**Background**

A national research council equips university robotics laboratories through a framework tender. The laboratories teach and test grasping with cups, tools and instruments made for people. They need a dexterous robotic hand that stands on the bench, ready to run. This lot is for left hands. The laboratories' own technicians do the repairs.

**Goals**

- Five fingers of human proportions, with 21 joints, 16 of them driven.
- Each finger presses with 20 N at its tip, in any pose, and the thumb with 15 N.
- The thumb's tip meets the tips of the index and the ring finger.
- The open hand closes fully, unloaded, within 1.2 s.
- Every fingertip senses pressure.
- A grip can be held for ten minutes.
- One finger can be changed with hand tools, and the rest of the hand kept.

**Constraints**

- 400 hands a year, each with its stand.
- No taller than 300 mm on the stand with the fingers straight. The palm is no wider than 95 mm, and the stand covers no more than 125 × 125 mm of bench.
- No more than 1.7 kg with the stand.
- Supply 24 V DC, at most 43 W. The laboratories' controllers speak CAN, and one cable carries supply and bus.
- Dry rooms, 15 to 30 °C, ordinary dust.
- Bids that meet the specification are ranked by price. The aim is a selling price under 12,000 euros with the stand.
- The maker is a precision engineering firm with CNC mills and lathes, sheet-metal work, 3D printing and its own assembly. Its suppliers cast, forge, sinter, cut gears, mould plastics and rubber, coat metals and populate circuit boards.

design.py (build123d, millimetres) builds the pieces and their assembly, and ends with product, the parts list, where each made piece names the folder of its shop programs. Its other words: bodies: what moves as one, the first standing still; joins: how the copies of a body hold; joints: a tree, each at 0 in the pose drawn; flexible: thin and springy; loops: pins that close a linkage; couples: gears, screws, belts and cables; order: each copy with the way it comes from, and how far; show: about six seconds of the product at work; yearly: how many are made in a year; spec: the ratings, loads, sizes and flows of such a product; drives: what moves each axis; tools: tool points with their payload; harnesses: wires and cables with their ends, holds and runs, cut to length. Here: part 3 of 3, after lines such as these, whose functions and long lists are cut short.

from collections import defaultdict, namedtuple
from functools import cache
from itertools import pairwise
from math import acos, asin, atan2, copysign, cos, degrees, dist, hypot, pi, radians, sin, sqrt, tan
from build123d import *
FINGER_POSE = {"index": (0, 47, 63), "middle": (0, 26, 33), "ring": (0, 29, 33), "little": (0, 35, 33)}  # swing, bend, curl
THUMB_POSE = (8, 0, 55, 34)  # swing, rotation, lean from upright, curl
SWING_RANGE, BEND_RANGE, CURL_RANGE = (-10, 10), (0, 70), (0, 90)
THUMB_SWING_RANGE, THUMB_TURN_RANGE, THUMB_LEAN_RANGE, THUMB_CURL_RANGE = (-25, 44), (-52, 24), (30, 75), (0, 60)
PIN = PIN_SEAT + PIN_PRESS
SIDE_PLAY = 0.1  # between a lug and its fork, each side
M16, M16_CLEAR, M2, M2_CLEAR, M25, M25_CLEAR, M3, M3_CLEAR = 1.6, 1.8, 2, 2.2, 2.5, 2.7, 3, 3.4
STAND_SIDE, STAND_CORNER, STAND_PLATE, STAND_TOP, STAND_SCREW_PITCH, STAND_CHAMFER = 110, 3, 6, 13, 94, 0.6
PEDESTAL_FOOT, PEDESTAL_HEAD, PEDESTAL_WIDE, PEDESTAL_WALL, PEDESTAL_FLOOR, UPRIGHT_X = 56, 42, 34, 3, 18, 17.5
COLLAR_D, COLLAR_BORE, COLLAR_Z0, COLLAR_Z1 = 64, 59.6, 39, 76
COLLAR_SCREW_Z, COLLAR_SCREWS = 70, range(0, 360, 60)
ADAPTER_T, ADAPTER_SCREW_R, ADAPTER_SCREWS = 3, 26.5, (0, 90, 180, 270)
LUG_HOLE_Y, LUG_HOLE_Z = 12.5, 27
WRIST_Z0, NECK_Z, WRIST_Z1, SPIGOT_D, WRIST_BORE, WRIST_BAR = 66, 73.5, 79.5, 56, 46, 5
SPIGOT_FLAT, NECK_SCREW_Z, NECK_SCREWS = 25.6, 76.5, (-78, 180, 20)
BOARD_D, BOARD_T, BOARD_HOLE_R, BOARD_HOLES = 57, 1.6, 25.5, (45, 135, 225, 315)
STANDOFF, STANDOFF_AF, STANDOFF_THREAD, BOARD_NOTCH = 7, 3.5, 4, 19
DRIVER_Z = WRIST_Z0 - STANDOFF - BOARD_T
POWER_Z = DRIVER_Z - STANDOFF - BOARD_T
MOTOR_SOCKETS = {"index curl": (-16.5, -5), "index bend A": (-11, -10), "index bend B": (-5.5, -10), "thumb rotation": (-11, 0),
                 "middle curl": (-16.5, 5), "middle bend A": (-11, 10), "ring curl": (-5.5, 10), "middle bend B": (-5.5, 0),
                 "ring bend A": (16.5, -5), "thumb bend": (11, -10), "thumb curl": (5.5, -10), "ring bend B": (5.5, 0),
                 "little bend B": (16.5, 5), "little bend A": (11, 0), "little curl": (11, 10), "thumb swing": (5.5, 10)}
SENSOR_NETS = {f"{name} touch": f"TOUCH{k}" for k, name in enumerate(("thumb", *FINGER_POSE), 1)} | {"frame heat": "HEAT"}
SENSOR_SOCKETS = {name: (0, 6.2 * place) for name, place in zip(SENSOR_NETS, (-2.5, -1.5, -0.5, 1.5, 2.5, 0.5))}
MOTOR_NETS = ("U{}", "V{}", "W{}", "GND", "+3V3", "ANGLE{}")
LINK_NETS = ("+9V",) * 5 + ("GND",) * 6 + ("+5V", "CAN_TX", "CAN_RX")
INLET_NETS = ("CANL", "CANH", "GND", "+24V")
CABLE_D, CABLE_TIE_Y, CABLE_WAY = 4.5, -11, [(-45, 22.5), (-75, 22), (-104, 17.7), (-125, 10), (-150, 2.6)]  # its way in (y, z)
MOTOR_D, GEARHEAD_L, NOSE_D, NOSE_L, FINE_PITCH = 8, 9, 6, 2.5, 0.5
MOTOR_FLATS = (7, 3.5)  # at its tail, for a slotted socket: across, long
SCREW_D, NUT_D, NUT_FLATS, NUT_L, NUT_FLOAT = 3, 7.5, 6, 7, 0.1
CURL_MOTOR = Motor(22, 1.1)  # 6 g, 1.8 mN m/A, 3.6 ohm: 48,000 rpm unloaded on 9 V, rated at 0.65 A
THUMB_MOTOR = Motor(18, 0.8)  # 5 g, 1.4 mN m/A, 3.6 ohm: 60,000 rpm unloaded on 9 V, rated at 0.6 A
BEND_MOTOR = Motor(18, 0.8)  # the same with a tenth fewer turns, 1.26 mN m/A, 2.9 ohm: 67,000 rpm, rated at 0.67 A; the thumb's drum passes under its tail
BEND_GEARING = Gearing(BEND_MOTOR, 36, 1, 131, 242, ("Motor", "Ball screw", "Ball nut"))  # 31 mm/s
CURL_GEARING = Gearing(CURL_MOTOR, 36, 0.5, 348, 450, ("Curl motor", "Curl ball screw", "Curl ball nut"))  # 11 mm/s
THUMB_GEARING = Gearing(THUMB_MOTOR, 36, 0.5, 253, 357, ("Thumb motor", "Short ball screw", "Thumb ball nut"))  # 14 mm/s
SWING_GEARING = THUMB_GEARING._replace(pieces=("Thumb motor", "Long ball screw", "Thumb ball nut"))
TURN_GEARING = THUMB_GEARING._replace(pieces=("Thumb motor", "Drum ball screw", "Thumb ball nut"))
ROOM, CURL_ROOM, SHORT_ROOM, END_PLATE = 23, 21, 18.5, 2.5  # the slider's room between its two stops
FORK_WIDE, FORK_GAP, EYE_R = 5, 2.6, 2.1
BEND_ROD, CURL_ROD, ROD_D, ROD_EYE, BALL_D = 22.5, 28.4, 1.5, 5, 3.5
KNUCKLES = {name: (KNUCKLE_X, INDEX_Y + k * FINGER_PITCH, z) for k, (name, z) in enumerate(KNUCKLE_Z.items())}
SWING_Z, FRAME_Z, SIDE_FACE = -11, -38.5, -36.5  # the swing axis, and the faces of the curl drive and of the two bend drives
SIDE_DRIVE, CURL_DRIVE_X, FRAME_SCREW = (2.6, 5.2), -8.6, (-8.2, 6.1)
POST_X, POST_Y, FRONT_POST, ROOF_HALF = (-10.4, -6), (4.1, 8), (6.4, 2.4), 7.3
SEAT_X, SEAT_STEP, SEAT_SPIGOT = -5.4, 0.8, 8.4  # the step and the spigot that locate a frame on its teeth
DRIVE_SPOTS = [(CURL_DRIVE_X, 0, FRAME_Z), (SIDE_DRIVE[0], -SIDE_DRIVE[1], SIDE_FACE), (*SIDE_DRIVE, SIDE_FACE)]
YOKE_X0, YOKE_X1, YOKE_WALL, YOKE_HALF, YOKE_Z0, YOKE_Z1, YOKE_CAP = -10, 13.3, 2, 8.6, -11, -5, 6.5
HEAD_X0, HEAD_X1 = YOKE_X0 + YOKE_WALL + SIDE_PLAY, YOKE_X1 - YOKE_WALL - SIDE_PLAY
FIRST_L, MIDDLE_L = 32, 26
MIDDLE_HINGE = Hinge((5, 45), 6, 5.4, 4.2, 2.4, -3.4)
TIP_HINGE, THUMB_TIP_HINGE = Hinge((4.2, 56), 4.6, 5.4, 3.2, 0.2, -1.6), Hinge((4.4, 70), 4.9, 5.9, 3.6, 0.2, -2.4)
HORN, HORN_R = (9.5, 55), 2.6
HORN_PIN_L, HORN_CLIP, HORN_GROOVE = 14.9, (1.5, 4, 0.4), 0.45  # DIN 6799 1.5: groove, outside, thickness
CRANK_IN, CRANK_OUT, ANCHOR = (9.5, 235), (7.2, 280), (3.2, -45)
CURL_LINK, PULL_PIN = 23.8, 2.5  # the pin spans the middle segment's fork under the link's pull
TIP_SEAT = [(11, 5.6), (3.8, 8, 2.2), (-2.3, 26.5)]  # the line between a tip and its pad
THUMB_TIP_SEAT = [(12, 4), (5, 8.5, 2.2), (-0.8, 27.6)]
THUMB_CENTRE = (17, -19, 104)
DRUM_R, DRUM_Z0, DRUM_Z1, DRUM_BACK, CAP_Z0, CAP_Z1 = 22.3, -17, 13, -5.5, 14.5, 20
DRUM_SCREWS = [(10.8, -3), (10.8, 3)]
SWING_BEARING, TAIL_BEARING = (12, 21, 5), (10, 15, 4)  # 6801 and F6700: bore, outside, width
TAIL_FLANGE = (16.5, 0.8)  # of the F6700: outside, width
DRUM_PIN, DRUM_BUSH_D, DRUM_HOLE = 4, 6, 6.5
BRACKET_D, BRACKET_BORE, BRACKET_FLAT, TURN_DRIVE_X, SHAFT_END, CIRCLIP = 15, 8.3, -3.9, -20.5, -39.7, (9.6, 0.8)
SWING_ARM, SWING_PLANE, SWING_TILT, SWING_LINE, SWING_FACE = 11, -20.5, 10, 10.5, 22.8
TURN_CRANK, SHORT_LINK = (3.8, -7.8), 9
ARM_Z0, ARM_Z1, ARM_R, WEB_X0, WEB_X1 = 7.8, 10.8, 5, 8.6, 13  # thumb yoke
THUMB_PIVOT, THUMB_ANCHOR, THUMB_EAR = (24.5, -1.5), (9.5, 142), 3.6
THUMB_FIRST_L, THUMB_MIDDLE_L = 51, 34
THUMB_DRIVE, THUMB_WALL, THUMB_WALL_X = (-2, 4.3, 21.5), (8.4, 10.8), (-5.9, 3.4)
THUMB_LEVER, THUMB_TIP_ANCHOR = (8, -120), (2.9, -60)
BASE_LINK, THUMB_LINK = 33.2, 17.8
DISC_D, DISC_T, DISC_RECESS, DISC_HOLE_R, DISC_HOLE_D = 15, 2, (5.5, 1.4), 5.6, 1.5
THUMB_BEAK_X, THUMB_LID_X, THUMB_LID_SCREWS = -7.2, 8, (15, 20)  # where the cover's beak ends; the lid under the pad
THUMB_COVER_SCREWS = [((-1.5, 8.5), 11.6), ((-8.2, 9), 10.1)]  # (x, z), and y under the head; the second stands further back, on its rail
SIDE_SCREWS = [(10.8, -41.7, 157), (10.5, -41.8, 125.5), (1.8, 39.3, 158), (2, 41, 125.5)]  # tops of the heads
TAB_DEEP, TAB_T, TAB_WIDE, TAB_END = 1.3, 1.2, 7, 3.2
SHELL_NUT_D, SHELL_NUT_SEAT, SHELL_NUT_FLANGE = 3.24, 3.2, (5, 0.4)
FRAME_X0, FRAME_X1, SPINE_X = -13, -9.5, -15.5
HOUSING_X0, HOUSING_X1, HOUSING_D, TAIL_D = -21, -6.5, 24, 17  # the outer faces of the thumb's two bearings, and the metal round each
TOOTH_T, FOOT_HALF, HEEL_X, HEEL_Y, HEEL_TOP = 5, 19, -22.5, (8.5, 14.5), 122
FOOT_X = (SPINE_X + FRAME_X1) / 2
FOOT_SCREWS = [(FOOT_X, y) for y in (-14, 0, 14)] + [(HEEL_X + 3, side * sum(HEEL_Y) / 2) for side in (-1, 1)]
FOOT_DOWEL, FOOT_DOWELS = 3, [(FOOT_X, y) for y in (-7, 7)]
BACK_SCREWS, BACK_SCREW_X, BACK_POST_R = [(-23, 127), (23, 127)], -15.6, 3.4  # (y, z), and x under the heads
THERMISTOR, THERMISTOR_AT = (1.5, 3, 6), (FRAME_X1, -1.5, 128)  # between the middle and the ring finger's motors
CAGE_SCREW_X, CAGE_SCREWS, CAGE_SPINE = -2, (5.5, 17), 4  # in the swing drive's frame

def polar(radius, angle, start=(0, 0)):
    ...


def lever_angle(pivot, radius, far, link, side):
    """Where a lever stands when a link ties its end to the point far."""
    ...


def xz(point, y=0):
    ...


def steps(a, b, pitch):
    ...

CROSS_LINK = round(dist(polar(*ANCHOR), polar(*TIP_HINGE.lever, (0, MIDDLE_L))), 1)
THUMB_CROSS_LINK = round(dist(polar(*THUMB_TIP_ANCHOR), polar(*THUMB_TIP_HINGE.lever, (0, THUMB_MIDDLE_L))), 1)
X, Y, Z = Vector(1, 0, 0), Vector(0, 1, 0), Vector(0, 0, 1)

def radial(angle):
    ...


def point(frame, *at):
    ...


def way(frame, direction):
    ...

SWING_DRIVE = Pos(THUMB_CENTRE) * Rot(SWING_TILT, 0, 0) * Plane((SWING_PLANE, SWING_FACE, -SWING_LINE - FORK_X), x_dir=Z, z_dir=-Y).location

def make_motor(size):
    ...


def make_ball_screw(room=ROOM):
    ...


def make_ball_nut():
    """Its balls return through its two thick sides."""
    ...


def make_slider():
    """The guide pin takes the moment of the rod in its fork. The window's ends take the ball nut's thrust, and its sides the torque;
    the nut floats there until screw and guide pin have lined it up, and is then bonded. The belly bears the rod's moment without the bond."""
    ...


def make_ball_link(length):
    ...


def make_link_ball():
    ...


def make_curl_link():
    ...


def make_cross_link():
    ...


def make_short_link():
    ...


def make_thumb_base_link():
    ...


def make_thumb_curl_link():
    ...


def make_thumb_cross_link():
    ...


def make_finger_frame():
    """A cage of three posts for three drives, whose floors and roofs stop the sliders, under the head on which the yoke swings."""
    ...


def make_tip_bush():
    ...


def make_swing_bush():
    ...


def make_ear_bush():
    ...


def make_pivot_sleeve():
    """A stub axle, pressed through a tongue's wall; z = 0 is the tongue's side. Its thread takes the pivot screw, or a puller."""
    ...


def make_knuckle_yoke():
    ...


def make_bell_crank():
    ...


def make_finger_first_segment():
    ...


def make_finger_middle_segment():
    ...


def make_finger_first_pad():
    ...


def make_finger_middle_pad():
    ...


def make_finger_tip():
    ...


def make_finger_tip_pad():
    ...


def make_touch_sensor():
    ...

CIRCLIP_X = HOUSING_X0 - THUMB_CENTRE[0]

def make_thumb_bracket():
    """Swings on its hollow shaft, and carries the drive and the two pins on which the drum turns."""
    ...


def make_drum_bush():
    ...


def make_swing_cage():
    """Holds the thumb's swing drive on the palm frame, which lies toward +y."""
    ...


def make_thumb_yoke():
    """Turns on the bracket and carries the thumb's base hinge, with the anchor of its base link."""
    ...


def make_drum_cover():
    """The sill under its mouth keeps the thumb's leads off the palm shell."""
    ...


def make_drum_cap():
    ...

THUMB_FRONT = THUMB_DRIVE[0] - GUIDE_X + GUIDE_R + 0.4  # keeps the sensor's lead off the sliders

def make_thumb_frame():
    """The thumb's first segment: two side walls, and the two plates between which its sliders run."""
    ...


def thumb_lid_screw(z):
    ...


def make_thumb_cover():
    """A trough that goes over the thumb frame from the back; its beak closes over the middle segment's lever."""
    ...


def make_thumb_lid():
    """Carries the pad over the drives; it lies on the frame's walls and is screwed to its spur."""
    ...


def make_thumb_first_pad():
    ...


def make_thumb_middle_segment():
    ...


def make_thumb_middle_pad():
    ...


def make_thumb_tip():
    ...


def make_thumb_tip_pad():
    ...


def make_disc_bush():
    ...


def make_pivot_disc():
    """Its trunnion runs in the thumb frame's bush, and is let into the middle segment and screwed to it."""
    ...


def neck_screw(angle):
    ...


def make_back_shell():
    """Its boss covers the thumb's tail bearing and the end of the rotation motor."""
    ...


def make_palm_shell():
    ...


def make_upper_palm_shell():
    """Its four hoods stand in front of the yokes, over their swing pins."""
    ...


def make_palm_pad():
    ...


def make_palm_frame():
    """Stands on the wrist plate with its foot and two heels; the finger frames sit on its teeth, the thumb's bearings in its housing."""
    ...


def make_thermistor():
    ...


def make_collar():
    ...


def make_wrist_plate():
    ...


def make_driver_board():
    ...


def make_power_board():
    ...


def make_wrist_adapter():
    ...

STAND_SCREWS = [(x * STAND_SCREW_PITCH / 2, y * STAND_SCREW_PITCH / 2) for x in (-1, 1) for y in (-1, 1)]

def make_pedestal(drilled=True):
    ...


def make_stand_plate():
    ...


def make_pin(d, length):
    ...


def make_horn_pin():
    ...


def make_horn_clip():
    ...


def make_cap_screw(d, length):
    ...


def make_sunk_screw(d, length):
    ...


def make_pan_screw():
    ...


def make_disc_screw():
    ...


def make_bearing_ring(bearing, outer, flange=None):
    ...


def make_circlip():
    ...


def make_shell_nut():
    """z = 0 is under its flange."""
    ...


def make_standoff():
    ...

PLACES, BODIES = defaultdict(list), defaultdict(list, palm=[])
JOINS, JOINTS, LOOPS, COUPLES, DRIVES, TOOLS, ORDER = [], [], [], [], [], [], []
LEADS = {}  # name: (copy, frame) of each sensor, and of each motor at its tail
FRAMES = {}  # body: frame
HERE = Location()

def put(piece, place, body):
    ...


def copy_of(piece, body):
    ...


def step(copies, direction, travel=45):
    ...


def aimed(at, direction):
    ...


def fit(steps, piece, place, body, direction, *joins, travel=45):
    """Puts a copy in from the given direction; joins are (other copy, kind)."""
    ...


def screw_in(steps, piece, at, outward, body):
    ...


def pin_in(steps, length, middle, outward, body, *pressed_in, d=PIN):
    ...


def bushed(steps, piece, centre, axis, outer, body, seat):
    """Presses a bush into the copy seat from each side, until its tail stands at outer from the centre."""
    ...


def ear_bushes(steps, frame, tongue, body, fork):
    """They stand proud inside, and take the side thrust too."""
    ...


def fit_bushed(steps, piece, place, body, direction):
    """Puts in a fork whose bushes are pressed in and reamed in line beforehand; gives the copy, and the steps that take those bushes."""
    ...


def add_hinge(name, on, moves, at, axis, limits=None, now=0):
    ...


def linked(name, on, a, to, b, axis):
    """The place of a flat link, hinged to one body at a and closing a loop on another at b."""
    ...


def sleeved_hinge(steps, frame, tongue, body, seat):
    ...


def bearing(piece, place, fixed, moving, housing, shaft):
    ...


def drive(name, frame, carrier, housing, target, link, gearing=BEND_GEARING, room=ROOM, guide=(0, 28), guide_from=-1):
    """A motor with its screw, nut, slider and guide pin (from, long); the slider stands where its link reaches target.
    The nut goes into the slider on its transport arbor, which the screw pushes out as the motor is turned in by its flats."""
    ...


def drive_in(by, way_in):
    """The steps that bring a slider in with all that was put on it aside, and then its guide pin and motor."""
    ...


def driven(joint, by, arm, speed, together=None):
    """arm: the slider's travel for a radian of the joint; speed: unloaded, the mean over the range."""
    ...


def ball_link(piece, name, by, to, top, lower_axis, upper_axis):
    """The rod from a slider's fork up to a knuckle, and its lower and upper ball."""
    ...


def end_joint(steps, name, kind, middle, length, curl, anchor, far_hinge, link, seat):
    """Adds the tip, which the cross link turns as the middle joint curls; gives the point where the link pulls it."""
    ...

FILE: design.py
def finger(name, swing, bend, curl):
    """One finger with its three drives, built aside."""
    knuckle = Pos(KNUCKLES[name])
    yoke = knuckle * Pos(0, 0, SWING_Z) * Rot(swing, 0, 0) * Pos(0, 0, -SWING_Z)
    first = yoke * Rot(0, bend, 0)
    middle = first * Pos(0, 0, FIRST_L) * Rot(0, curl, 0)
    pull = polar(MIDDLE_HINGE.lever[0], MIDDLE_HINGE.lever[1] + curl, (0, FIRST_L))
    crank = first * Pos(xz(polar(*HORN))) * Rot(0, lever_angle(polar(*HORN), CRANK_OUT[0], pull, CURL_LINK, -1) - CRANK_OUT[1], 0)
    on_yoke, on_first, on_middle, on_crank = (f"{name} {part}" for part in ("yoke", "first", "middle", "crank"))
    FRAMES.update({on_yoke: yoke, on_first: first, on_middle: middle})
    across, crank_in, crank_out = way(yoke, Y), point(crank, xz(polar(*CRANK_IN))), point(crank, xz(polar(*CRANK_OUT)))
    add_hinge(f"{name} swing", "palm", on_yoke, point(knuckle, 0, 0, SWING_Z), X, SWING_RANGE, swing)
    add_hinge(f"{name} bend", on_yoke, on_first, first.position, across, BEND_RANGE, bend)
    add_hinge(f"{name} curl", on_first, on_middle, middle.position, across, CURL_RANGE, curl)
    add_hinge(on_crank, on_first, on_crank, crank.position, across)

    steps = [{"put": [frame := put("Finger frame", knuckle, "palm")]}]
    for x, out in ((HEAD_X0, -X), (HEAD_X1, X)):
        fit(steps, "Swing bush", aimed(point(knuckle, x, 0, SWING_Z), -out), "palm", out, (frame, "press"))
    curler = drive(f"{name} curl", knuckle * Pos(DRIVE_SPOTS[0]), "palm", frame, crank_in, CURL_ROD, CURL_GEARING, CURL_ROOM, (1, 24))
    *curl_slider_in, curl_motor_in = drive_in(curler, [X * -45])
    steps += curl_slider_in
    cradle = fit(steps, "Knuckle yoke", yoke, on_yoke, Z)
    for x, out in ((YOKE_X0 + 3, -X), (YOKE_X1 - 3, X)):
        pin_in(steps, 6, point(knuckle, x, 0, SWING_Z), out, on_yoke, cradle)

    aside = [{"put": [bell := put("Bell crank", crank, on_crank)]}]
    rod = ball_link("Curl rod", f"{name} curl", curler, on_crank, crank_in, Y, across)
    aside.append(step(rod, way(crank, -X)))
    pin_in(aside, 5, crank_in, across, on_crank, bell, rod[2])
    fit(aside, "Curl link", linked(f"{name} curl link", on_crank, crank_out, on_middle, point(first, xz(pull)), across), f"{name} curl link", way(first, Z))
    pin_in(aside, 5, crank_out, across, on_crank, bell)
    steps += [{"group": on_crank, "steps": aside}, {"put": [f"@{on_crank}"], "path": [[0, 0, 5], [2, 0, 0], [0, 0, 45]]}]
    pin_in(steps, 5, curler.fork, Y, curler.body, curler.slider, rod[1])

    benders, balls = [], []
    for label, spot in zip(("bend A", "bend B"), DRIVE_SPOTS[1:]):
        top, out = point(crank, 0, spot[1], 0), Y * copysign(1, spot[1])
        benders.append(bender := drive(f"{name} {label}", knuckle * Pos(spot), "palm", frame, top, BEND_ROD))
        rod = ball_link("Bend rod", f"{name} {label}", bender, on_first, top, Y, across)
        steps += [*drive_in(bender, [out * 45]), step(rod, Z)]
        pin_in(steps, 5, bender.fork, out, bender.body, bender.slider, rod[1])
        balls.append(rod[2])
    steps.append(curl_motor_in)  # the longest motor last: it would stand beside the socket on the other two
    near, aside = fit_bushed(steps, "Finger first segment", first, on_first, way(first, Vector(-0.26, 0, 0.97)))
    ear_bushes(aside, first, MIDDLE_HINGE.tongue, on_first, near)
    sleeved_hinge(steps, yoke, MIDDLE_HINGE.tongue, on_yoke, cradle)
    axle = fit(steps, "Horn pin", aimed(crank.position, across), on_first, across, *((copy, "press") for copy in (near, *balls)))
    for out in (across, -across):
        seat = crank.position + out * (SIDE_DRIVE[1] + FORK_GAP / 2)
        fit(steps, "Horn clip", Plane(seat, x_dir=-X, z_dir=out).location, on_first, X, (axle, "snap"), travel=10)

    anchor, later = point(first, xz(polar(*ANCHOR, (0, FIRST_L)))), []
    far, aside = fit_bushed(later, "Finger middle segment", middle, on_middle, way(middle, Z))
    ear_bushes(aside, middle, MIDDLE_HINGE.tongue, on_middle, far)
    sleeved_hinge(later, middle, MIDDLE_HINGE.tongue, on_first, near)
    pin_in(later, 14, point(first, xz(pull)), across, on_middle, far, d=PULL_PIN)
    tip_pull = end_joint(later, name, "Finger", middle, MIDDLE_L, curl, ANCHOR, TIP_HINGE, CROSS_LINK, TIP_SEAT)
    fit(steps, "Cross link", linked(f"{name} cross link", f"{name} tip", tip_pull, on_first, anchor, across), f"{name} cross link", way(first, xz(polar(1, 45))))
    pin_in(steps, 10, anchor, across, on_first, near)
    fit(later, "Finger middle pad", middle, on_middle, way(middle, X), (far, "glue"), travel=5)
    fit(later, "Finger first pad", first, on_first, way(first, X), (near, "glue"), travel=5)
    ORDER.append({"group": name, "steps": steps + later})
    # The two bend drives work as a differential, so their arms add; these are the least in the range
    driven(f"{name} swing", benders[0], 10, 200, f"{name} bend")
    driven(f"{name} bend", benders[1], 15, 200, f"{name} swing")
    # The curl's arm is 10.3 on the open finger, where the controller limits the torque, and 4.4 in a pinch, where 20 N at the tip asks 1.05 N m.
    # Hooked on a straight knuckle it is 2.8: 0.76 N m, where 0.75 is asked. The pinch's rating stands for all
    driven(f"{name} curl", curler, 4.4, 95, f"{name} bend")


def thumb_base(palm_frame, swing, turn):
    """The bracket with the drum and the two drives that swing and turn the thumb; gives the yoke."""
    bracket = Pos(THUMB_CENTRE) * Rot(swing, 0, 0)
    drum, up = bracket * Rot(0, 0, turn), way(bracket, Z)
    FRAMES.update({"thumb bracket": bracket, "thumb drum": drum})
    add_hinge("thumb swing", "palm", "thumb bracket", (FOOT_X, *THUMB_CENTRE[1:]), X, THUMB_SWING_RANGE, swing)
    add_hinge("thumb rotation", "thumb bracket", "thumb drum", THUMB_CENTRE, up, THUMB_TURN_RANGE, turn)
    crank, arm = point(drum, *TURN_CRANK, 0), point(bracket, SWING_PLANE, 0, -SWING_ARM)

    steps = [{"put": [carrier := put("Thumb bracket", bracket, "thumb bracket")]}]
    swinger = drive("thumb swing", SWING_DRIVE, "palm", cage := put("Swing cage", SWING_DRIVE, "palm"), arm, SHORT_LINK, SWING_GEARING)
    turner = drive("thumb rotation", bracket * Plane(X * TURN_DRIVE_X, x_dir=-Y, z_dir=X).location, "thumb bracket", carrier, crank, SHORT_LINK,
                   TURN_GEARING, CURL_ROOM, (1, 24), guide_from=1)
    fit(turner.aside, "Short link", linked("thumb rotation link", turner.body, turner.fork, "thumb drum", crank, up), "thumb rotation link", X)
    pin_in(turner.aside, 5, turner.fork, up, turner.body, turner.slider)
    steps += drive_in(turner, [way(bracket, Y * -45)])
    yoke, aside = fit_bushed(steps, "Thumb yoke", drum, "thumb drum", X)
    ear_bushes(aside, drum * Pos(xz(THUMB_PIVOT)), THUMB_WALL[1], "thumb drum", yoke)
    bushed(aside, "Drum bush", drum.position, up, ARM_Z1, "thumb drum", yoke)
    pin_in(steps, 5, crank, up, "thumb drum", yoke)
    fit(steps, "Drum cover", drum, "thumb drum", way(drum, -X), travel=70)
    for spot in DRUM_SCREWS:
        screw_in(steps, "Sunk screw M2x6", point(drum, *spot, DRUM_Z1), up, "thumb drum")
    for side, length in ((-1, 8), (1, 14)):
        post = pin_in(steps, length, point(bracket, 0, 0, side * (NUT_D / 2 + 0.5 + length / 2)), up * side, "thumb bracket", carrier, d=DRUM_PIN)
    fit(steps, "Short link", linked("thumb swing link", swinger.body, swinger.fork, "thumb bracket", arm, X), "thumb swing link", -up)
    pin_in(steps, 5, arm, -X, "thumb bracket", carrier)
    fit(steps, "Drum cap", bracket, "thumb bracket", up, (post, "press"), (post, "glue"))
    ORDER.append({"group": "thumb base", "steps": steps})

    for piece, x, out in (("Tail bearing", HOUSING_X0, -X), ("Swing bearing", HOUSING_X1, X)):
        ORDER.append(step(bearing(piece, aimed((x, *THUMB_CENTRE[1:]), -out), "palm", "thumb bracket", palm_frame, carrier), out))
    ORDER.append(step(cage, X))
    for z in CAGE_SCREWS:
        screw_in(ORDER, "Sunk screw M2x6", point(SWING_DRIVE, CAGE_SCREW_X, CAGE_SPINE + 0.1, z), X, "palm")
    ORDER.append(step("@thumb base", X, 60))
    fit(ORDER, "Circlip", aimed(point(bracket, CIRCLIP_X, 0, 0), -X), "thumb bracket", -X, (carrier, "snap"))
    ORDER.extend(drive_in(swinger, [way(SWING_DRIVE, Z * -6), X * 10, Y * 60]))
    pin_in(ORDER, 5, swinger.fork, X, swinger.body, swinger.slider)
    ORDER[-1] = {"put": ORDER[-1]["put"], "path": [X * 8, Y * 60]}
    driven("thumb swing", swinger, 8.3, 78)  # geared to hold 15 N across the tip
    driven("thumb rotation", turner, 5.9, 103)
    return yoke


def thumb(yoke, lean, curl):
    """The thumb with the two drives in its first segment, built aside and hinged to the yoke."""
    drum = FRAMES["thumb drum"]
    first = drum * Pos(xz(THUMB_PIVOT)) * Rot(0, 0, 180) * Rot(0, -lean, 0)
    middle = first * Pos(0, 0, THUMB_FIRST_L) * Rot(0, curl, 0)
    FRAMES.update({"thumb first": first, "thumb middle": middle})
    across, base, pull = way(first, Y), point(drum, xz(polar(*THUMB_ANCHOR, THUMB_PIVOT), THUMB_DRIVE[1])), point(middle, xz(polar(*THUMB_LEVER), THUMB_DRIVE[1]))
    add_hinge("thumb bend", "thumb drum", "thumb first", first.position, across, [-v for v in THUMB_LEAN_RANGE[::-1]], -lean)
    add_hinge("thumb curl", "thumb first", "thumb middle", middle.position, across, THUMB_CURL_RANGE, curl)

    steps = [{"put": [frame := put("Thumb frame", first, "thumb first")]}]
    for name, side, piece, length, body, target, arm in (("thumb bend", -1, "Thumb base link", BASE_LINK, "thumb drum", base, 8.7),
                                                         ("thumb curl", 1, "Thumb curl link", THUMB_LINK, "thumb middle", pull, 6.7)):
        pusher = drive(name, first * Pos(THUMB_DRIVE[0], side * THUMB_DRIVE[1], THUMB_DRIVE[2]) * Rot(0, 0, 180), "thumb first", frame, target, length,
                       THUMB_GEARING, SHORT_ROOM, (0, 24), guide_from=1)
        fit(pusher.aside, piece, linked(f"{name} link", pusher.body, pusher.fork, body, target, across), f"{name} link", way(first, -X))
        pin_in(pusher.aside, 5, pusher.fork, across, pusher.body, pusher.slider)
        steps += drive_in(pusher, [way(first, X * -45)])
        driven(name, pusher, arm, 87)
    anchor, later = point(first, xz(polar(*THUMB_TIP_ANCHOR, (0, THUMB_FIRST_L)))), []
    bushed(later, "Disc bush", middle.position, across, THUMB_WALL[1] + SIDE_PLAY / 2, "thumb first", frame)
    segment = fit(later, "Thumb middle segment", middle, "thumb middle", way(middle, Z))
    pin_in(later, 14, point(middle, xz(polar(*THUMB_LEVER))), across, "thumb middle", segment)
    fit(later, "Thumb cover", first, "thumb first", way(first, -X), travel=25)
    for spot, seat in THUMB_COVER_SCREWS:
        for side in (-1, 1):
            screw_in(later, "Cover screw", point(first, xz(spot, side * seat)), across * side, "thumb first")
    for side in (-1, 1):
        out, seat = across * side, point(middle, 0, side * (THUMB_WALL[1] + SIDE_PLAY), 0)
        fit(later, "Pivot disc", Plane(seat, x_dir=way(middle, xz(polar(1, -125))), z_dir=out).location, "thumb middle", out)
        screw_in(later, "Disc screw, thread lock", seat + out * (DISC_T - DISC_RECESS[1]), out, "thumb middle")
    tip_pull = end_joint(later, "thumb", "Thumb", middle, THUMB_MIDDLE_L, curl, THUMB_TIP_ANCHOR, THUMB_TIP_HINGE, THUMB_CROSS_LINK, THUMB_TIP_SEAT)
    fit(steps, "Thumb cross link", linked("thumb cross link", "thumb tip", tip_pull, "thumb first", anchor, across), "thumb cross link", way(middle, Z))
    pin_in(steps, 5, anchor, across, "thumb first", frame)
    fit(later, "Thumb middle pad", middle, "thumb middle", way(middle, X), (segment, "glue"), travel=8)
    lid = fit(later, "Thumb lid", first, "thumb first", way(first, X), travel=15)
    for z in THUMB_LID_SCREWS:
        screw_in(later, "Sunk screw M2x6", point(first, thumb_lid_screw(z)), way(first, X), "thumb first")
    fit(later, "Thumb first pad", first, "thumb first", way(first, X), (lid, "glue"), travel=15)
    ORDER.extend([{"group": "thumb", "steps": steps + later}, step("@thumb", way(first, Z))])
    sleeved_hinge(ORDER, first, THUMB_WALL[1], "thumb first", frame)
    pin_in(ORDER, 5, base, -across, "thumb drum", yoke)


def shell_with_nuts(piece, screws, travel):
    steps = [{"put": [shell := put(piece, HERE, "palm")]}]
    for at in screws:
        inward = -Y * copysign(1, at[1])
        fit(steps, "Shell nut", aimed(Vector(at) + inward * (TAB_DEEP + TAB_T), inward), "palm", inward, (shell, "press"), travel=10)
    ORDER.extend([{"group": piece, "steps": steps}, step(f"@{piece}", X, travel)])
    return shell


def hand():
    for name, pose in FINGER_POSE.items():
        finger(name, *pose)
    ORDER.append({"put": [frame := put("Palm frame", HERE, "palm")]})
    LEADS["frame heat"] = fit(ORDER, "Thermistor", Pos(THERMISTOR_AT), "palm", X, (frame, "glue")), Pos(THERMISTOR_AT)
    for name in FINGER_POSE:
        ORDER.append(step(f"@{name}", Z, 60))
        for side in (-1, 1):
            screw_in(ORDER, "Finger frame screw, thread lock", point(Pos(KNUCKLES[name]), FRAME_SCREW[0], side * FRAME_SCREW[1], FRAME_Z + SEAT_STEP - TOOTH_T), -Z, "palm")
    for spot in FOOT_DOWELS:
        pin_in(ORDER, 8, Vector(*spot, WRIST_Z1), -Z, "palm", frame, d=FOOT_DOWEL)
    fit(ORDER, "Wrist plate", HERE, "palm", -Z)
    for spot in FOOT_SCREWS:
        screw_in(ORDER, "Foot screw, thread lock", Vector(*spot, WRIST_Z1 - WRIST_BAR), -Z, "palm")
    yoke = thumb_base(frame, *THUMB_POSE[:2])
    lower = shell_with_nuts("Palm shell", SIDE_SCREWS[1::2], 60)
    thumb(yoke, *THUMB_POSE[2:])
    for board, z in (("Driver board", DRIVER_Z), ("Power board", POWER_Z)):
        for angle in BOARD_HOLES:
            screw_in(ORDER, "Standoff", radial(angle) * BOARD_HOLE_R + Z * (z + BOARD_T + STANDOFF), -Z, "palm")
        fit(ORDER, board, Pos(0, 0, z), "palm", -Z)
    for angle in BOARD_HOLES:
        screw_in(ORDER, "Board screw", radial(angle) * BOARD_HOLE_R + Z * POWER_Z, -Z, "palm")
    upper = shell_with_nuts("Upper palm shell", SIDE_SCREWS[::2], 20)
    fit(ORDER, "Back shell", HERE, "palm", -X, travel=60)
    for spot in BACK_SCREWS:
        screw_in(ORDER, "Back screw", Vector(BACK_SCREW_X, *spot), -X, "palm")
    for at in SIDE_SCREWS:
        screw_in(ORDER, "Shell screw", Vector(at), Y * copysign(1, at[1]), "palm")
    for at, inward in map(neck_screw, NECK_SCREWS):
        screw_in(ORDER, "Sunk screw M2x6", at, -inward, "palm")
    fit(ORDER, "Palm pad", HERE, "palm", X, (lower, "glue"), (upper, "glue"), travel=15)  # from here on the two front shells come off as one
    fit(ORDER, "Collar", HERE, "palm", -Z)
    for angle in COLLAR_SCREWS:
        screw_in(ORDER, "Sunk screw M2x6", radial(angle) * (COLLAR_D / 2 - 0.2) + Z * COLLAR_SCREW_Z, radial(angle), "palm")
    fit(ORDER, "Wrist adapter", HERE, "palm", -Z)
    for angle in ADAPTER_SCREWS:
        screw_in(ORDER, "Sunk screw M2x6", radial(angle) * ADAPTER_SCREW_R + Z * (COLLAR_Z0 + 0.1), -Z, "palm")
    fit(ORDER, "Pedestal", HERE, "palm", -Z)
    for side in (-1, 1):
        screw_in(ORDER, "Sunk screw M3x8", Vector(-UPRIGHT_X, side * LUG_HOLE_Y, LUG_HOLE_Z), -X, "palm")
    fit(ORDER, "Stand plate", HERE, "palm", -Z)
    for spot in STAND_SCREWS:
        screw_in(ORDER, "Sunk screw M3x10", Vector(*spot, STAND_TOP - 0.5), Z, "palm")


hand()


# Rails: 24 V, 1.8 A from the supply cable, behind a 2.5 A fuse; 9 V, 5 A for the motors from the power board, through five wires of the board link;
# 5 V, 0.6 A from a converter of its own, which keeps the logic up when the 9 V sags; 3.3 V from either, on the driver board.
# Each motor (0.6 to 0.67 A, at most 1.2 A at peak) has an STSPIN233 bridge (1.3 A) and a six-wire lead to one of J1 to J16, which also serves its encoder;
# each touch sensor, and the thermistor on the palm frame, has two wires to an ADC input at J17 to J22.
# A motor that holds at its rated current takes up to 1.5 W, or 0.2 A of the 9 V: all sixteen take 3.1 A at most. In fast moves the controllers share out 4.3 A.
# Pressing with every tip at its rated force takes 18 W. Friction then holds the grip on half the current, 5 W, which the aluminium
# frames lead to the shells and the collar; from 60 C on the frame the controllers cut the currents back.
# At power-up each slider runs at a low current against its stop just past the open hand, and the encoder's turns are counted from there.
# There are no brakes and no stop button: the host cuts the supply.
CUT_LENGTHS = {  # from each end or hold to the next, in the order of the runs
    "index sensor lead": (33, 33, 65, 45, 45, 75),
    "middle sensor lead": (32, 31, 60, 40, 45, 80),
    "ring sensor lead": (32, 30, 60, 36, 45, 75),
    "little sensor lead": (32, 31, 60, 36, 45, 75),
    "Rear motor leads": (16, 16, 29, 29, 16, 22, 12, 21, 45, 34, 50, 26, 32, 18, 32, 13, 20, 21, 23),
    "Front motor leads": (13, 16, 15, 21, 15, 14, 15, 16, 18, 14, 40, 16, 40, 26, 33, 32, 37, 27),
    "thumb touch lead": (33, 34, 20.7, 88, 90),
    "thumb bend lead": (62, 80),
    "thumb curl lead": (58, 80),
    "Board link": (14,),
    "Supply cable": (22, 8.1, 141.5),
}
LOOP_R, LOOP_Z = 19.5, 70.5
SIDE_EXIT = (-MOTOR_D / 2, 0, 1.5), -X
MOTOR_COLOURS, DOWN = ("yellow", "green", "blue", "black", "red", "white"), -Z


class Harness(dict):
    def __init__(self, name, after):
        super().__init__(name=name, after=after, ends={}, holds={}, runs=[], wires=[])
        self.lengths = iter(CUT_LENGTHS.get(name, ()))

    def hold(self, name, at, along, on=None, by="glue", frame=HERE):
        """Glued or taped to a copy, or without one a breakout."""
        self["holds"][name] = {"at": point(frame, at), "along": way(frame, Vector(along).normalized())} | ({"by": by, "on": on} if on else {})
        return name

    def run(self, start, *stops):
        via = [start]
        for stop in stops:
            via += [next(self.lengths, 0), stop] if isinstance(via[-1], str) else [stop]
        self["runs"].append(via)

    def lead(self, name, at=(0, 0, 0), out=DOWN, wire="AWG32 PTFE", **plug):
        """The wires that a motor or sensor comes with, and their plug on the driver board."""
        copy, frame = LEADS[name]
        number = [*MOTOR_SOCKETS, *SENSOR_SOCKETS].index(name) + 1
        self["ends"][name] = {"on": copy, "by": "lead", "at": point(frame, at), "out": way(frame, Vector(out).normalized()), "row": way(frame, Y if Vector(out).X else X), "pitch": 0.7}
        self["ends"][f"{name} plug"] = {"board": "Driver board-1", "ref": f"J{number}", "keyed": "by its length and a numbered sleeve"} | plug
        nets = [net.format(number) for net in MOTOR_NETS] if name in MOTOR_SOCKETS else ["+3V3", SENSOR_NETS[name]]
        for pin, (net, colour) in enumerate(zip(nets, MOTOR_COLOURS[-len(nets):]), 1):
            self["wires"].append([net, f"{name}.{pin}", f"{name} plug.{pin}", f"{wire} {colour}", 0.4 if net[0] in "UVW" else 0.01])  # a phase carries the motor's current two thirds of the time
        return name

    def plug_in(self, hold, angle):
        """A service loop in the wrist plate's hollow lets the plugs go in before the driver board is screwed on."""
        self.run(hold, *service_loop(angle + 35, angle + 75), self.hold("fan", radial(angle + 108) * 14 + Z * LOOP_Z, radial(angle + 255)))
        for end in [end for end in self["ends"] if end.endswith("plug")]:
            self.run("fan", end)


def service_loop(start, end, z=LOOP_Z):
    return [radial(angle) * LOOP_R + Z * z for angle in steps(start, end, copysign(40, end - start))]


def through_tip(harness, name, kind, side, glue_z):
    """A touch sensor's lead, behind the end joint's pin and beside the cross link, as far as its glue in the middle segment."""
    tip, middle = FRAMES[f"{name} tip"], FRAMES[f"{name} middle"]
    return [harness.lead(f"{name} touch", (0, -3, 0), (0, -1, -1), "AWG32 flex", fitted_in_place=True), point(tip, 0, 0, 5), tip.position + way(middle, (-2, side, 0.5)),
            harness.hold("middle", (5.6, side * 2.35, glue_z), DOWN, copy_of(f"{kind} middle segment", f"{name} middle"), frame=middle)]

def finger_lead(name, number, side, lane):
    """It crosses the middle joint on its axis, has its slack in the first segment, and goes down the back of the palm frame."""
    harness, first, knuckle = Harness(f"{name} sensor lead", f"Touch sensor-{number}"), FRAMES[f"{name} first"], Pos(KNUCKLES[name])
    harness.run(*through_tip(harness, name, "Finger", side, 13), point(first, 0, side * 2.2, FIRST_L),
                harness.hold("first", (5.6, side * 3.85, 20.5), DOWN, f"Finger first segment-{number}", frame=first),
                point(first, -1, side * 2.2, 14), point(first, -4.5, side * 1.8, 8), point(knuckle, -5.8, side * 2.2, -1), point(knuckle, -6.3, side * 4, -8),
                point(knuckle, -7.4, side * 5.4, -12.6), point(knuckle, -11.4, side * 6, -14), harness.hold("post", (POST_X[0] - 0.8, side * 5.8, -24), DOWN, f"Finger frame-{number}", frame=knuckle),
                point(knuckle, -17.2, side * 6, -38), harness.hold("top", (SPINE_X - 0.7, (number - 2.5) * 7, 128), DOWN, "Palm frame-1", "tape"),
                Vector(SPINE_X - 0.7, lane, 112), harness.hold("foot", (SPINE_X - 0.7, lane, 88), DOWN, "Palm frame-1", "tape"), Vector(-18, lane, 75),
                *service_loop(180 + 50 * side, 180 + 130 * side, LOOP_Z - 4), f"{name} touch plug")
    return harness


def rear_leads():
    harness = Harness("Rear motor leads", LEADS["thumb swing"][0])
    index, window = harness.hold("index", (FRAME_X1 + 2, -18, 118.3), Y, "Palm frame-1"), harness.hold("window", (-10.5, 0, 117.3), -X, "Palm frame-1")
    harness["holds"][index]["after"] = "@index"
    foot = harness.hold("foot", (SPINE_X - 3.2, 0, 84), DOWN, "Palm frame-1", "tape")
    for drive_name in ("curl", "bend A", "bend B"):
        harness.run(harness.lead(f"index {drive_name}", *(() if drive_name == "curl" else SIDE_EXIT)), index)  # the drum passes close under the bend motors
        harness.run(harness.lead(f"middle {drive_name}"), window)
    harness.run(harness.lead("frame heat", (THERMISTOR[0] / 2, 0, 0)), window)
    harness.run(index, window, Vector(-19, -1, 110), foot)
    harness.run(harness.lead("thumb rotation", (-MOTOR_D / 2, 0, 6.5), -X, "AWG32 flex"), foot)
    harness.plug_in(foot, 180)
    return harness


def front_leads():
    harness = Harness("Front motor leads", LEADS["thumb swing"][0])
    meet, wrist = harness.hold("meet", (7, 18.5, 90), DOWN), harness.hold("wrist", (7, 18.5, 77), DOWN, "Wrist plate-1")
    for name, at, along in (("ring", (4, 9, 107), (0.3, 0.3, -1)), ("little", (6, 25, 103), (0.3, -0.4, -1))):
        harness.hold(name, at, along)
        for drive_name in ("curl", "bend A", "bend B"):
            harness.run(harness.lead(f"{name} {drive_name}"), name)
        harness.run(name, meet)
    harness.run(harness.lead("thumb swing", (0, -MOTOR_FLATS[0] / 2, 2), -Y), Vector(6, 27, 94), meet, wrist)
    harness.plug_in(wrist, 65)
    return harness


def thumb_lead(name, side):
    """It leaves the thumb beside its base hinge, passes under the yoke, and reaches the wrist in a bow that follows swing and rotation."""
    first, drum, angle = FRAMES["thumb first"], FRAMES["thumb drum"], -77 - 6 * side
    harness = Harness(f"thumb {name} lead", "@thumb" if side else "Touch sensor-5")
    if side:
        start = [harness.lead(f"thumb {name}", (-2.2, 2 * side, 0), wire="AWG32 flex", fitted_in_place=True)]
    else:
        start = [*through_tip(harness, "thumb", "Thumb", -1, 21), point(first, 2, -1, THUMB_FIRST_L + 1),
                 *(harness.hold(plate, (THUMB_FRONT + 1, -5, z), DOWN, "Thumb frame-1", frame=first) for plate, z in (("roof", 43.5), ("floor", 22.8))),
                 point(first, 5.5, -4.5, 12), point(first, 2, 0, 4)]
    wrist = harness.hold("wrist", radial(angle) * (WRIST_BORE / 2 - 1.5) + Z * 77, DOWN, "Wrist plate-1")
    harness["holds"][wrist]["after"] = "@thumb"
    harness.run(*start, point(drum, 17, -2 * side, -10), point(drum, 9.5, -2 * side, -13.3), Vector(10, -18 - 2 * side, 89), wrist,
                *service_loop(angle + 45, angle + 125), f"thumb {name} plug")
    return harness


def board_link():
    harness = Harness("Board link", "Power board-1")
    harness["ends"] = {"power": {"board": "Power board-1", "ref": "J2"}, "driver": {"board": "Driver board-1", "ref": "J23"}}
    harness["wires"] = [[net, f"power.{pin}", f"driver.{pin}", "AWG28 PTFE " + {"+9V": "red", "GND": "black", "+5V": "orange"}.get(net, "white"),
                         {"+9V": 0.86, "GND": 0.77, "+5V": 0.3}.get(net, 0.01)]
                        for pin, net in enumerate(LINK_NETS, 1)]
    harness.run("power", "driver")
    return harness


def supply_cable():
    harness, z = Harness("Supply cable", "Wrist adapter-1"), PEDESTAL_FLOOR + CABLE_D / 2
    cores = list(zip(INLET_NETS, "1234", ("green", "yellow", "black", "red"), (0.05, 0.05, 1.8, 1.8)))
    harness["ends"] = {"inlet": {"board": "Power board-1", "ref": "J1"}, "jacket": {"by": "strip", "at": (0, -3, z + 0.3), "along": -Y},
                       "host": {"by": "open", "at": (0, *CABLE_WAY[-1]), "out": Y}}
    harness["holds"] = {"tie": {"tie": "Pedestal-1", "at": (0, CABLE_TIE_Y, z), "along": -Y, "after": "Pedestal-1"}}
    harness["wires"] = [[net, f"inlet.{pin}", f"jacket.{pin}", f"0.25 mm2 {colour}", amps] for net, pin, colour, amps in cores]
    harness["cables"] = [{"kind": "4x0.25 flex cable, two twisted pairs", "d": CABLE_D, "from": "jacket", "to": "host",
                          "cores": [[net, pin, pin, colour, amps] for net, pin, colour, amps in cores]}]
    harness.run("inlet", "jacket", "tie", *(Vector(0, y, z) for y, z in CABLE_WAY[:-1]), "host")
    return harness


HARNESSES = [finger_lead("index", 1, 1, -6.5), finger_lead("middle", 2, 1, -4.5), finger_lead("ring", 3, -1, 4.5), finger_lead("little", 4, -1, 6.5),
             rear_leads(), front_leads(), thumb_lead("touch", 0), thumb_lead("bend", -1), thumb_lead("curl", 1), board_link(), supply_cable()]


def copies(piece, shape):
    return [place * shape for place in PLACES[piece]]


if __name__ == "__main__":
    assembly = Compound(children=[
        *copies("Stand plate", make_stand_plate()),  # Stand plate
        *copies("Pedestal", make_pedestal()),  # Pedestal
        *copies("Wrist adapter", make_wrist_adapter()),  # Wrist adapter
        *copies("Collar", make_collar()),  # Collar
        *copies("Wrist plate", make_wrist_plate()),  # Wrist plate
        *copies("Palm frame", make_palm_frame()),  # Palm frame
        *copies("Driver board", make_driver_board()),  # Driver board
        *copies("Power board", make_power_board()),  # Power board
        *copies("Back shell", make_back_shell()),  # Back shell
        *copies("Palm shell", make_palm_shell()),  # Palm shell
        *copies("Upper palm shell", make_upper_palm_shell()),  # Upper palm shell
        *copies("Palm pad", make_palm_pad()),  # Palm pad
        *copies("Finger frame", make_finger_frame()),  # Finger frame
        *copies("Swing bush", make_swing_bush()),  # Swing bush
        *copies("Tip bush", make_tip_bush()),  # Tip bush
        *copies("Ear bush", make_ear_bush()),  # Ear bush
        *copies("Drum bush", make_drum_bush()),  # Drum bush
        *copies("Disc bush", make_disc_bush()),  # Disc bush
        *copies("Slider", make_slider()),  # Slider
        *copies("Knuckle yoke", make_knuckle_yoke()),  # Knuckle yoke
        *copies("Bell crank", make_bell_crank()),  # Bell crank
        *copies("Pivot sleeve", make_pivot_sleeve()),  # Pivot sleeve
        *copies("Finger first segment", make_finger_first_segment()),  # Finger first segment
        *copies("Finger middle segment", make_finger_middle_segment()),  # Finger middle segment
        *copies("Finger tip", make_finger_tip()),  # Finger tip
        *copies("Finger first pad", make_finger_first_pad()),  # Finger first pad
        *copies("Finger middle pad", make_finger_middle_pad()),  # Finger middle pad
        *copies("Finger tip pad", make_finger_tip_pad()),  # Finger tip pad
        *copies("Curl link", make_curl_link()),  # Curl link
        *copies("Cross link", make_cross_link()),  # Cross link
        *copies("Short link", make_short_link()),  # Short link
        *copies("Thumb base link", make_thumb_base_link()),  # Thumb base link
        *copies("Thumb curl link", make_thumb_curl_link()),  # Thumb curl link
        *copies("Thumb cross link", make_thumb_cross_link()),  # Thumb cross link
        *copies("Swing cage", make_swing_cage()),  # Swing cage
        *copies("Thumb bracket", make_thumb_bracket()),  # Thumb bracket
        *copies("Thumb yoke", make_thumb_yoke()),  # Thumb yoke
        *copies("Drum cover", make_drum_cover()),  # Drum cover
        *copies("Drum cap", make_drum_cap()),  # Drum cap
        *copies("Thumb frame", make_thumb_frame()),  # Thumb frame
        *copies("Thumb cover", make_thumb_cover()),  # Thumb cover
        *copies("Thumb lid", make_thumb_lid()),  # Thumb lid
        *copies("Thumb middle segment", make_thumb_middle_segment()),  # Thumb middle segment
        *copies("Thumb tip", make_thumb_tip()),  # Thumb tip
        *copies("Pivot disc", make_pivot_disc()),  # Pivot disc
        *copies("Thumb first pad", make_thumb_first_pad()),  # Thumb first pad
        *copies("Thumb middle pad", make_thumb_middle_pad()),  # Thumb middle pad
        *copies("Thumb tip pad", make_thumb_tip_pad()),  # Thumb tip pad
        *copies("Motor", make_motor(BEND_MOTOR)),  # Motor
        *copies("Ball screw", make_ball_screw()),  # Ball screw
        *copies("Ball nut", make_ball_nut()),  # Ball nut
        *copies("Thumb motor", make_motor(THUMB_MOTOR)),  # Thumb motor
        *copies("Short ball screw", make_ball_screw(SHORT_ROOM)),  # Short ball screw
        *copies("Long ball screw", make_ball_screw()),  # Long ball screw
        *copies("Drum ball screw", make_ball_screw(CURL_ROOM)),  # Drum ball screw
        *copies("Thumb ball nut", make_ball_nut()),  # Thumb ball nut
        *copies("Curl motor", make_motor(CURL_MOTOR)),  # Curl motor
        *copies("Curl ball screw", make_ball_screw(CURL_ROOM)),  # Curl ball screw
        *copies("Curl ball nut", make_ball_nut()),  # Curl ball nut
        *copies("Bend rod", make_ball_link(BEND_ROD)),  # Bend rod
        *copies("Bend rod ball", make_link_ball()),  # Bend rod ball
        *copies("Curl rod", make_ball_link(CURL_ROD)),  # Curl rod
        *copies("Curl rod ball", make_link_ball()),  # Curl rod ball
        *copies("Touch sensor", make_touch_sensor()),  # Touch sensor
        *copies("Thermistor", make_thermistor()),  # Thermistor
        *copies("Swing bearing outer ring", make_bearing_ring(SWING_BEARING, True)),  # Swing bearing outer ring
        *copies("Swing bearing inner ring", make_bearing_ring(SWING_BEARING, False)),  # Swing bearing inner ring
        *copies("Tail bearing outer ring", make_bearing_ring(TAIL_BEARING, True, TAIL_FLANGE)),  # Tail bearing outer ring
        *copies("Tail bearing inner ring", make_bearing_ring(TAIL_BEARING, False)),  # Tail bearing inner ring
        *copies("Circlip", make_circlip()),  # Circlip
        *copies("Horn pin", make_horn_pin()),  # Horn pin
        *copies("Horn clip", make_horn_clip()),  # Horn clip
        *copies("Standoff", make_standoff()),  # Standoff
        *copies("Pin 2x5", make_pin(PIN, 5)),  # Pin 2x5
        *copies("Pin 2x6", make_pin(PIN, 6)),  # Pin 2x6
        *copies("Pin 2x10", make_pin(PIN, 10)),  # Pin 2x10
        *copies("Pin 2x14", make_pin(PIN, 14)),  # Pin 2x14
        *copies("Pin 2x16", make_pin(PIN, 16)),  # Pin 2x16
        *copies("Pin 2.5x14", make_pin(2.5, 14)),  # Pin 2.5x14
        *copies("Pin 3x8", make_pin(3, 8)),  # Pin 3x8
        *copies("Pin 3x24", make_pin(3, 24)),  # Pin 3x24
        *copies("Pin 3x28", make_pin(3, 28)),  # Pin 3x28
        *copies("Pin 4x8", make_pin(4, 8)),  # Pin 4x8
        *copies("Pin 4x14", make_pin(4, 14)),  # Pin 4x14
        *copies("Pivot screw, thread lock", make_pan_screw()),  # Pivot screw, thread lock
        *copies("Board screw", make_pan_screw()),  # Board screw
        *copies("Disc screw, thread lock", make_disc_screw()),  # Disc screw, thread lock
        *copies("Cover screw", make_cap_screw(M16, 3)),  # Cover screw
        *copies("Finger frame screw, thread lock", make_cap_screw(M2, 10)),  # Finger frame screw, thread lock
        *copies("Foot screw, thread lock", make_cap_screw(M3, 10)),  # Foot screw, thread lock
        *copies("Back screw", make_cap_screw(M2, 6)),  # Back screw
        *copies("Shell screw", make_sunk_screw(M2, 3)),  # Shell screw
        *copies("Shell nut", make_shell_nut()),  # Shell nut
        *copies("Sunk screw M2x6", make_sunk_screw(M2, 6)),  # Sunk screw M2x6
        *copies("Sunk screw M3x8", make_sunk_screw(M3, 8)),  # Sunk screw M3x8
        *copies("Sunk screw M3x10", make_sunk_screw(M3, 10)),  # Sunk screw M3x10
    ])


def thread(male, d, pitch, z0, z1):
    return {"male": male, "d": d, "pitch": pitch, "from": [0, 0, z0], "to": [0, 0, z1]}


def dowel(d, length):
    return {"bought": f"hardened dowel pin {d:g} m6 x {length}, steel, ISO 8734" + ", oversize" * (d == PIN), "material": "bearing steel 100Cr6", "finish": "steel"}


def posed(swings, bends, curls, thumb_angles, seconds):
    move = {f"{name} {joint}": angles[k] - now for k, (name, pose) in enumerate(FINGER_POSE.items())
            for joint, angles, now in zip(("swing", "bend", "curl"), (swings, bends, curls), pose)}
    move |= {f"thumb {joint}": (angle - now) * sense for joint, angle, now, sense in zip(("swing", "rotation", "bend", "curl"), thumb_angles, THUMB_POSE, (1, 1, -1, 1))}
    return {"move": move, "seconds": seconds}


AL, HARD_AL, STEEL, BRONZE, RUBBER = "aluminium 6061-T6", "aluminium 7075-T6", "stainless steel 303", "phosphor bronze", "rubber NBR"
TOUGH = "stainless steel 420"  # bar and strip are bought quenched and tempered (1.4021+QT800, yield 600 MPa) and cut as sold
SATIN, BLACK = "aluminium", "black rubber"
DRIVE_UNIT, THUMB_UNIT, CURL_UNIT = (f"brushless servo motor 8 x {unit.motor.length} mm, 9 V, {unit.motor.torque} mNm, with magnetic encoder, planetary {unit.ratio}:1 "
                                     f"({unit.motor.length + GEARHEAD_L + NOSE_L} mm in all), thrust bearing, ball screw 3 x {unit.lead} and nut, {unit.peak} N"
                                     for unit in (BEND_GEARING, THUMB_GEARING, CURL_GEARING))
BEND_ROD_UNIT, CURL_ROD_UNIT = (f"hardened steel ball link, {length} mm between two balls of {PIN:g} mm bore" for length in (BEND_ROD, CURL_ROD))
MADE = {
    "Stand plate": (AL, "aluminium"),
    "Pedestal": ("PA6-GF30", "black plastic"),
    "Wrist adapter": (AL, SATIN),
    "Collar": (AL, SATIN),
    "Wrist plate": (TOUGH, "stainless steel"),
    "Palm frame": (HARD_AL, SATIN),
    "Driver board": ("FR4", "green plastic"),
    "Power board": ("FR4", "green plastic"),
    "Back shell": (AL, SATIN),
    "Palm shell": (AL, SATIN),
    "Upper palm shell": (AL, SATIN),
    "Palm pad": (RUBBER, BLACK),
    "Finger frame": (HARD_AL, SATIN),
    "Swing bush": (BRONZE, "bronze"),
    "Tip bush": (BRONZE, "bronze"),
    "Ear bush": (BRONZE, "bronze"),
    "Drum bush": (BRONZE, "bronze"),
    "Disc bush": (BRONZE, "bronze"),
    "Slider": (BRONZE, "bronze"),
    "Knuckle yoke": (TOUGH, "stainless steel"),
    "Bell crank": ("brass C360", "brass"),
    "Pivot sleeve": (TOUGH, "stainless steel"),
    "Finger first segment": (HARD_AL, SATIN),
    "Finger middle segment": (HARD_AL, SATIN),
    "Finger tip": (HARD_AL, SATIN),
    "Finger first pad": (RUBBER, BLACK),
    "Finger middle pad": (RUBBER, BLACK),
    "Finger tip pad": (RUBBER, BLACK),
    "Curl link": (TOUGH, "stainless steel"),
    "Cross link": (TOUGH, "stainless steel"),
    "Short link": (TOUGH, "stainless steel"),
    "Thumb base link": (TOUGH, "stainless steel"),
    "Thumb curl link": (TOUGH, "stainless steel"),
    "Thumb cross link": (TOUGH, "stainless steel"),
    "Swing cage": (HARD_AL, SATIN),
    "Thumb bracket": (HARD_AL, SATIN),
    "Thumb yoke": (HARD_AL, SATIN),
    "Drum cover": (AL, SATIN),
    "Drum cap": (AL, SATIN),
    "Thumb frame": (HARD_AL, SATIN),
    "Thumb cover": (AL, SATIN),
    "Thumb lid": (AL, SATIN),
    "Thumb middle segment": (HARD_AL, SATIN),
    "Thumb tip": (HARD_AL, SATIN),
    "Pivot disc": (STEEL, "stainless steel"),
    "Thumb first pad": (RUBBER, BLACK),
    "Thumb middle pad": (RUBBER, BLACK),
    "Thumb tip pad": (RUBBER, BLACK),
}

product = {
    "name": "Dexterous robot hand on its stand",
    "yearly": 400,
    "pieces": {name: {"folder": name.lower().replace(" ", "_"), "material": material, "finish": finish} for name, (material, finish) in MADE.items()} | {
        "Motor": {"bought": DRIVE_UNIT, "finish": "steel", "grams": 9, "threads": [thread(True, NOSE_D, FINE_PITCH, 0, NOSE_L)]},
        "Ball screw": {"bought": DRIVE_UNIT, "finish": "steel", "grams": 1.5},
        "Ball nut": {"bought": DRIVE_UNIT, "finish": "steel", "grams": 1.7},
        "Thumb motor": {"bought": THUMB_UNIT, "finish": "steel", "grams": 9, "threads": [thread(True, NOSE_D, FINE_PITCH, 0, NOSE_L)]},
        "Short ball screw": {"bought": THUMB_UNIT, "finish": "steel", "grams": 1.3},
        "Long ball screw": {"bought": THUMB_UNIT, "finish": "steel", "grams": 1.5},
        "Drum ball screw": {"bought": THUMB_UNIT, "finish": "steel", "grams": 1.4},
        "Thumb ball nut": {"bought": THUMB_UNIT, "finish": "steel", "grams": 1.7},
        "Curl motor": {"bought": CURL_UNIT, "finish": "steel", "grams": 10, "threads": [thread(True, NOSE_D, FINE_PITCH, 0, NOSE_L)]},
        "Curl ball screw": {"bought": CURL_UNIT, "finish": "steel", "grams": 1.4},
        "Curl ball nut": {"bought": CURL_UNIT, "finish": "steel", "grams": 1.7},
        "Bend rod": {"bought": BEND_ROD_UNIT, "finish": "chrome", "grams": 0.6},
        "Bend rod ball": {"bought": BEND_ROD_UNIT, "finish": "chrome", "grams": 0.1},
        "Curl rod": {"bought": CURL_ROD_UNIT, "finish": "chrome", "grams": 0.6},
        "Curl rod ball": {"bought": CURL_ROD_UNIT, "finish": "chrome", "grams": 0.1},
        "Touch sensor": {"bought": "piezoresistive film force sensor 8 x 11, 20 N, with leads", "finish": "#b8741a plastic", "grams": 0.1},
        "Thermistor": {"bought": "NTC thermistor 10 kohm, flat epoxy head, with leads", "finish": "black plastic", "grams": 0.1},
        "Swing bearing outer ring": {"bought": "BEARING 6801"},
        "Swing bearing inner ring": {"bought": "BEARING 6801"},
        "Tail bearing outer ring": {"bought": "flanged ball bearing F6700-ZZ, 10 x 15 x 4, flange 16.5 x 0.8", "material": "bearing steel 100Cr6", "finish": "steel"},
        "Tail bearing inner ring": {"bought": "flanged ball bearing F6700-ZZ, 10 x 15 x 4, flange 16.5 x 0.8", "material": "bearing steel 100Cr6", "finish": "steel"},
        "Circlip": {"bought": "external circlip without lugs, snap ring SW 10 x 0.8", "material": "spring steel", "finish": "blackened steel", "flexible": True},
        "Horn pin": {"bought": f"hardened pivot pin {PIN:g} m6 x {HORN_PIN_L} with two retaining ring grooves", "material": "bearing steel 100Cr6", "finish": "steel"},
        "Horn clip": {"bought": "DIN6799 1.5", "flexible": True},
        "Standoff": {"bought": "hexagon standoff M2 x 7, male and female, brass", "material": "brass C360", "finish": "brass",
                     "threads": [thread(True, M2, 0.4, 0, -STANDOFF_THREAD), thread(False, M2, 0.4, STANDOFF, STANDOFF - STANDOFF_THREAD - 1)]},
        "Pin 2x5": dowel(PIN, 5),
        "Pin 2x6": dowel(PIN, 6),
        "Pin 2x10": dowel(PIN, 10),
        "Pin 2x14": dowel(PIN, 14),
        "Pin 2x16": dowel(PIN, 16),
        "Pin 2.5x14": dowel(2.5, 14),
        "Pin 3x8": dowel(3, 8),
        "Pin 3x24": dowel(3, 24),
        "Pin 3x28": dowel(3, 28),
        "Pin 4x8": dowel(4, 8),
        "Pin 4x14": dowel(4, 14),
        "Pivot screw, thread lock": {"bought": "ISO7045 M2x4"},
        "Board screw": {"bought": "ISO7045 M2x4"},
        "Disc screw, thread lock": {"bought": "ISO7380 M2.5x8"},
        "Cover screw": {"bought": "ISO4762 M1.6x3"},
        "Finger frame screw, thread lock": {"bought": "ISO4762 M2x10"},
        "Foot screw, thread lock": {"bought": "ISO4762 M3x10"},  # each of the front row carries 0.5 kN when four fingers press with 20 N
        "Back screw": {"bought": "ISO4762 M2x6", "finish": "blackened steel"},
        "Shell screw": {"bought": "ISO10642 M2x3", "finish": "blackened steel"},
        "Shell nut": {"bought": "flanged knurled press-in nut M2 x 1.5 for aluminium sheet, stainless", "material": STEEL, "finish": "stainless steel",
                      "threads": [thread(False, M2, 0.4, 0.1 - TAB_T, SHELL_NUT_FLANGE[1])]},
        "Sunk screw M2x6": {"bought": "ISO10642 M2x6"},
        "Sunk screw M3x8": {"bought": "ISO10642 M3x8", "finish": "blackened steel"},
        "Sunk screw M3x10": {"bought": "ISO10642 M3x10", "finish": "blackened steel"},
    },
    "bodies": BODIES,
    # The motors' noses, and the screws whose names don't say so, take a low-strength thread locker; it isn't listed
    "joins": JOINS,
    # Each range holds with the digits beside it out of the way; the controller keeps neighbours apart and the thumb off the palm
    "joints": JOINTS,
    "loops": LOOPS,
    "couples": COUPLES,
    "drives": DRIVES,
    "tools": TOOLS,
    "order": ORDER,
    "harnesses": HARNESSES,
    "show": [
        posed((9, 3, -3, -9), (2,) * 4, (2,) * 4, (0, -50, 62, 3), 1.2),  # opens and spreads
        posed((0,) * 4, (68, 10, 6, 4), (8, 20, 15, 10), (4, -5, 31, 8), 1.1),  # pinches with the index finger
        posed((0,) * 4, (20, 10, 25, 4), (20, 20, 15, 10), (0, 3, 48, 8), 0.5),
        posed((0,) * 4, (6, 8, 68, 10), (15, 20, 9, 15), (-8, 11, 31, 7), 0.7),  # and with the ring finger
        posed((0,) * 4, (8,) * 4, (15,) * 4, (-20, 10, 72, 10), 0.8),  # opens for a handle
        posed((0,) * 4, (66,) * 4, (70,) * 4, (-15, 5, 58, 52), 1.1),  # grips it
        posed(*zip(*FINGER_POSE.values()), THUMB_POSE, 0.9),
    ],
    "spec": {"grams": 1480, "volts": 24, "watts": 43},
}
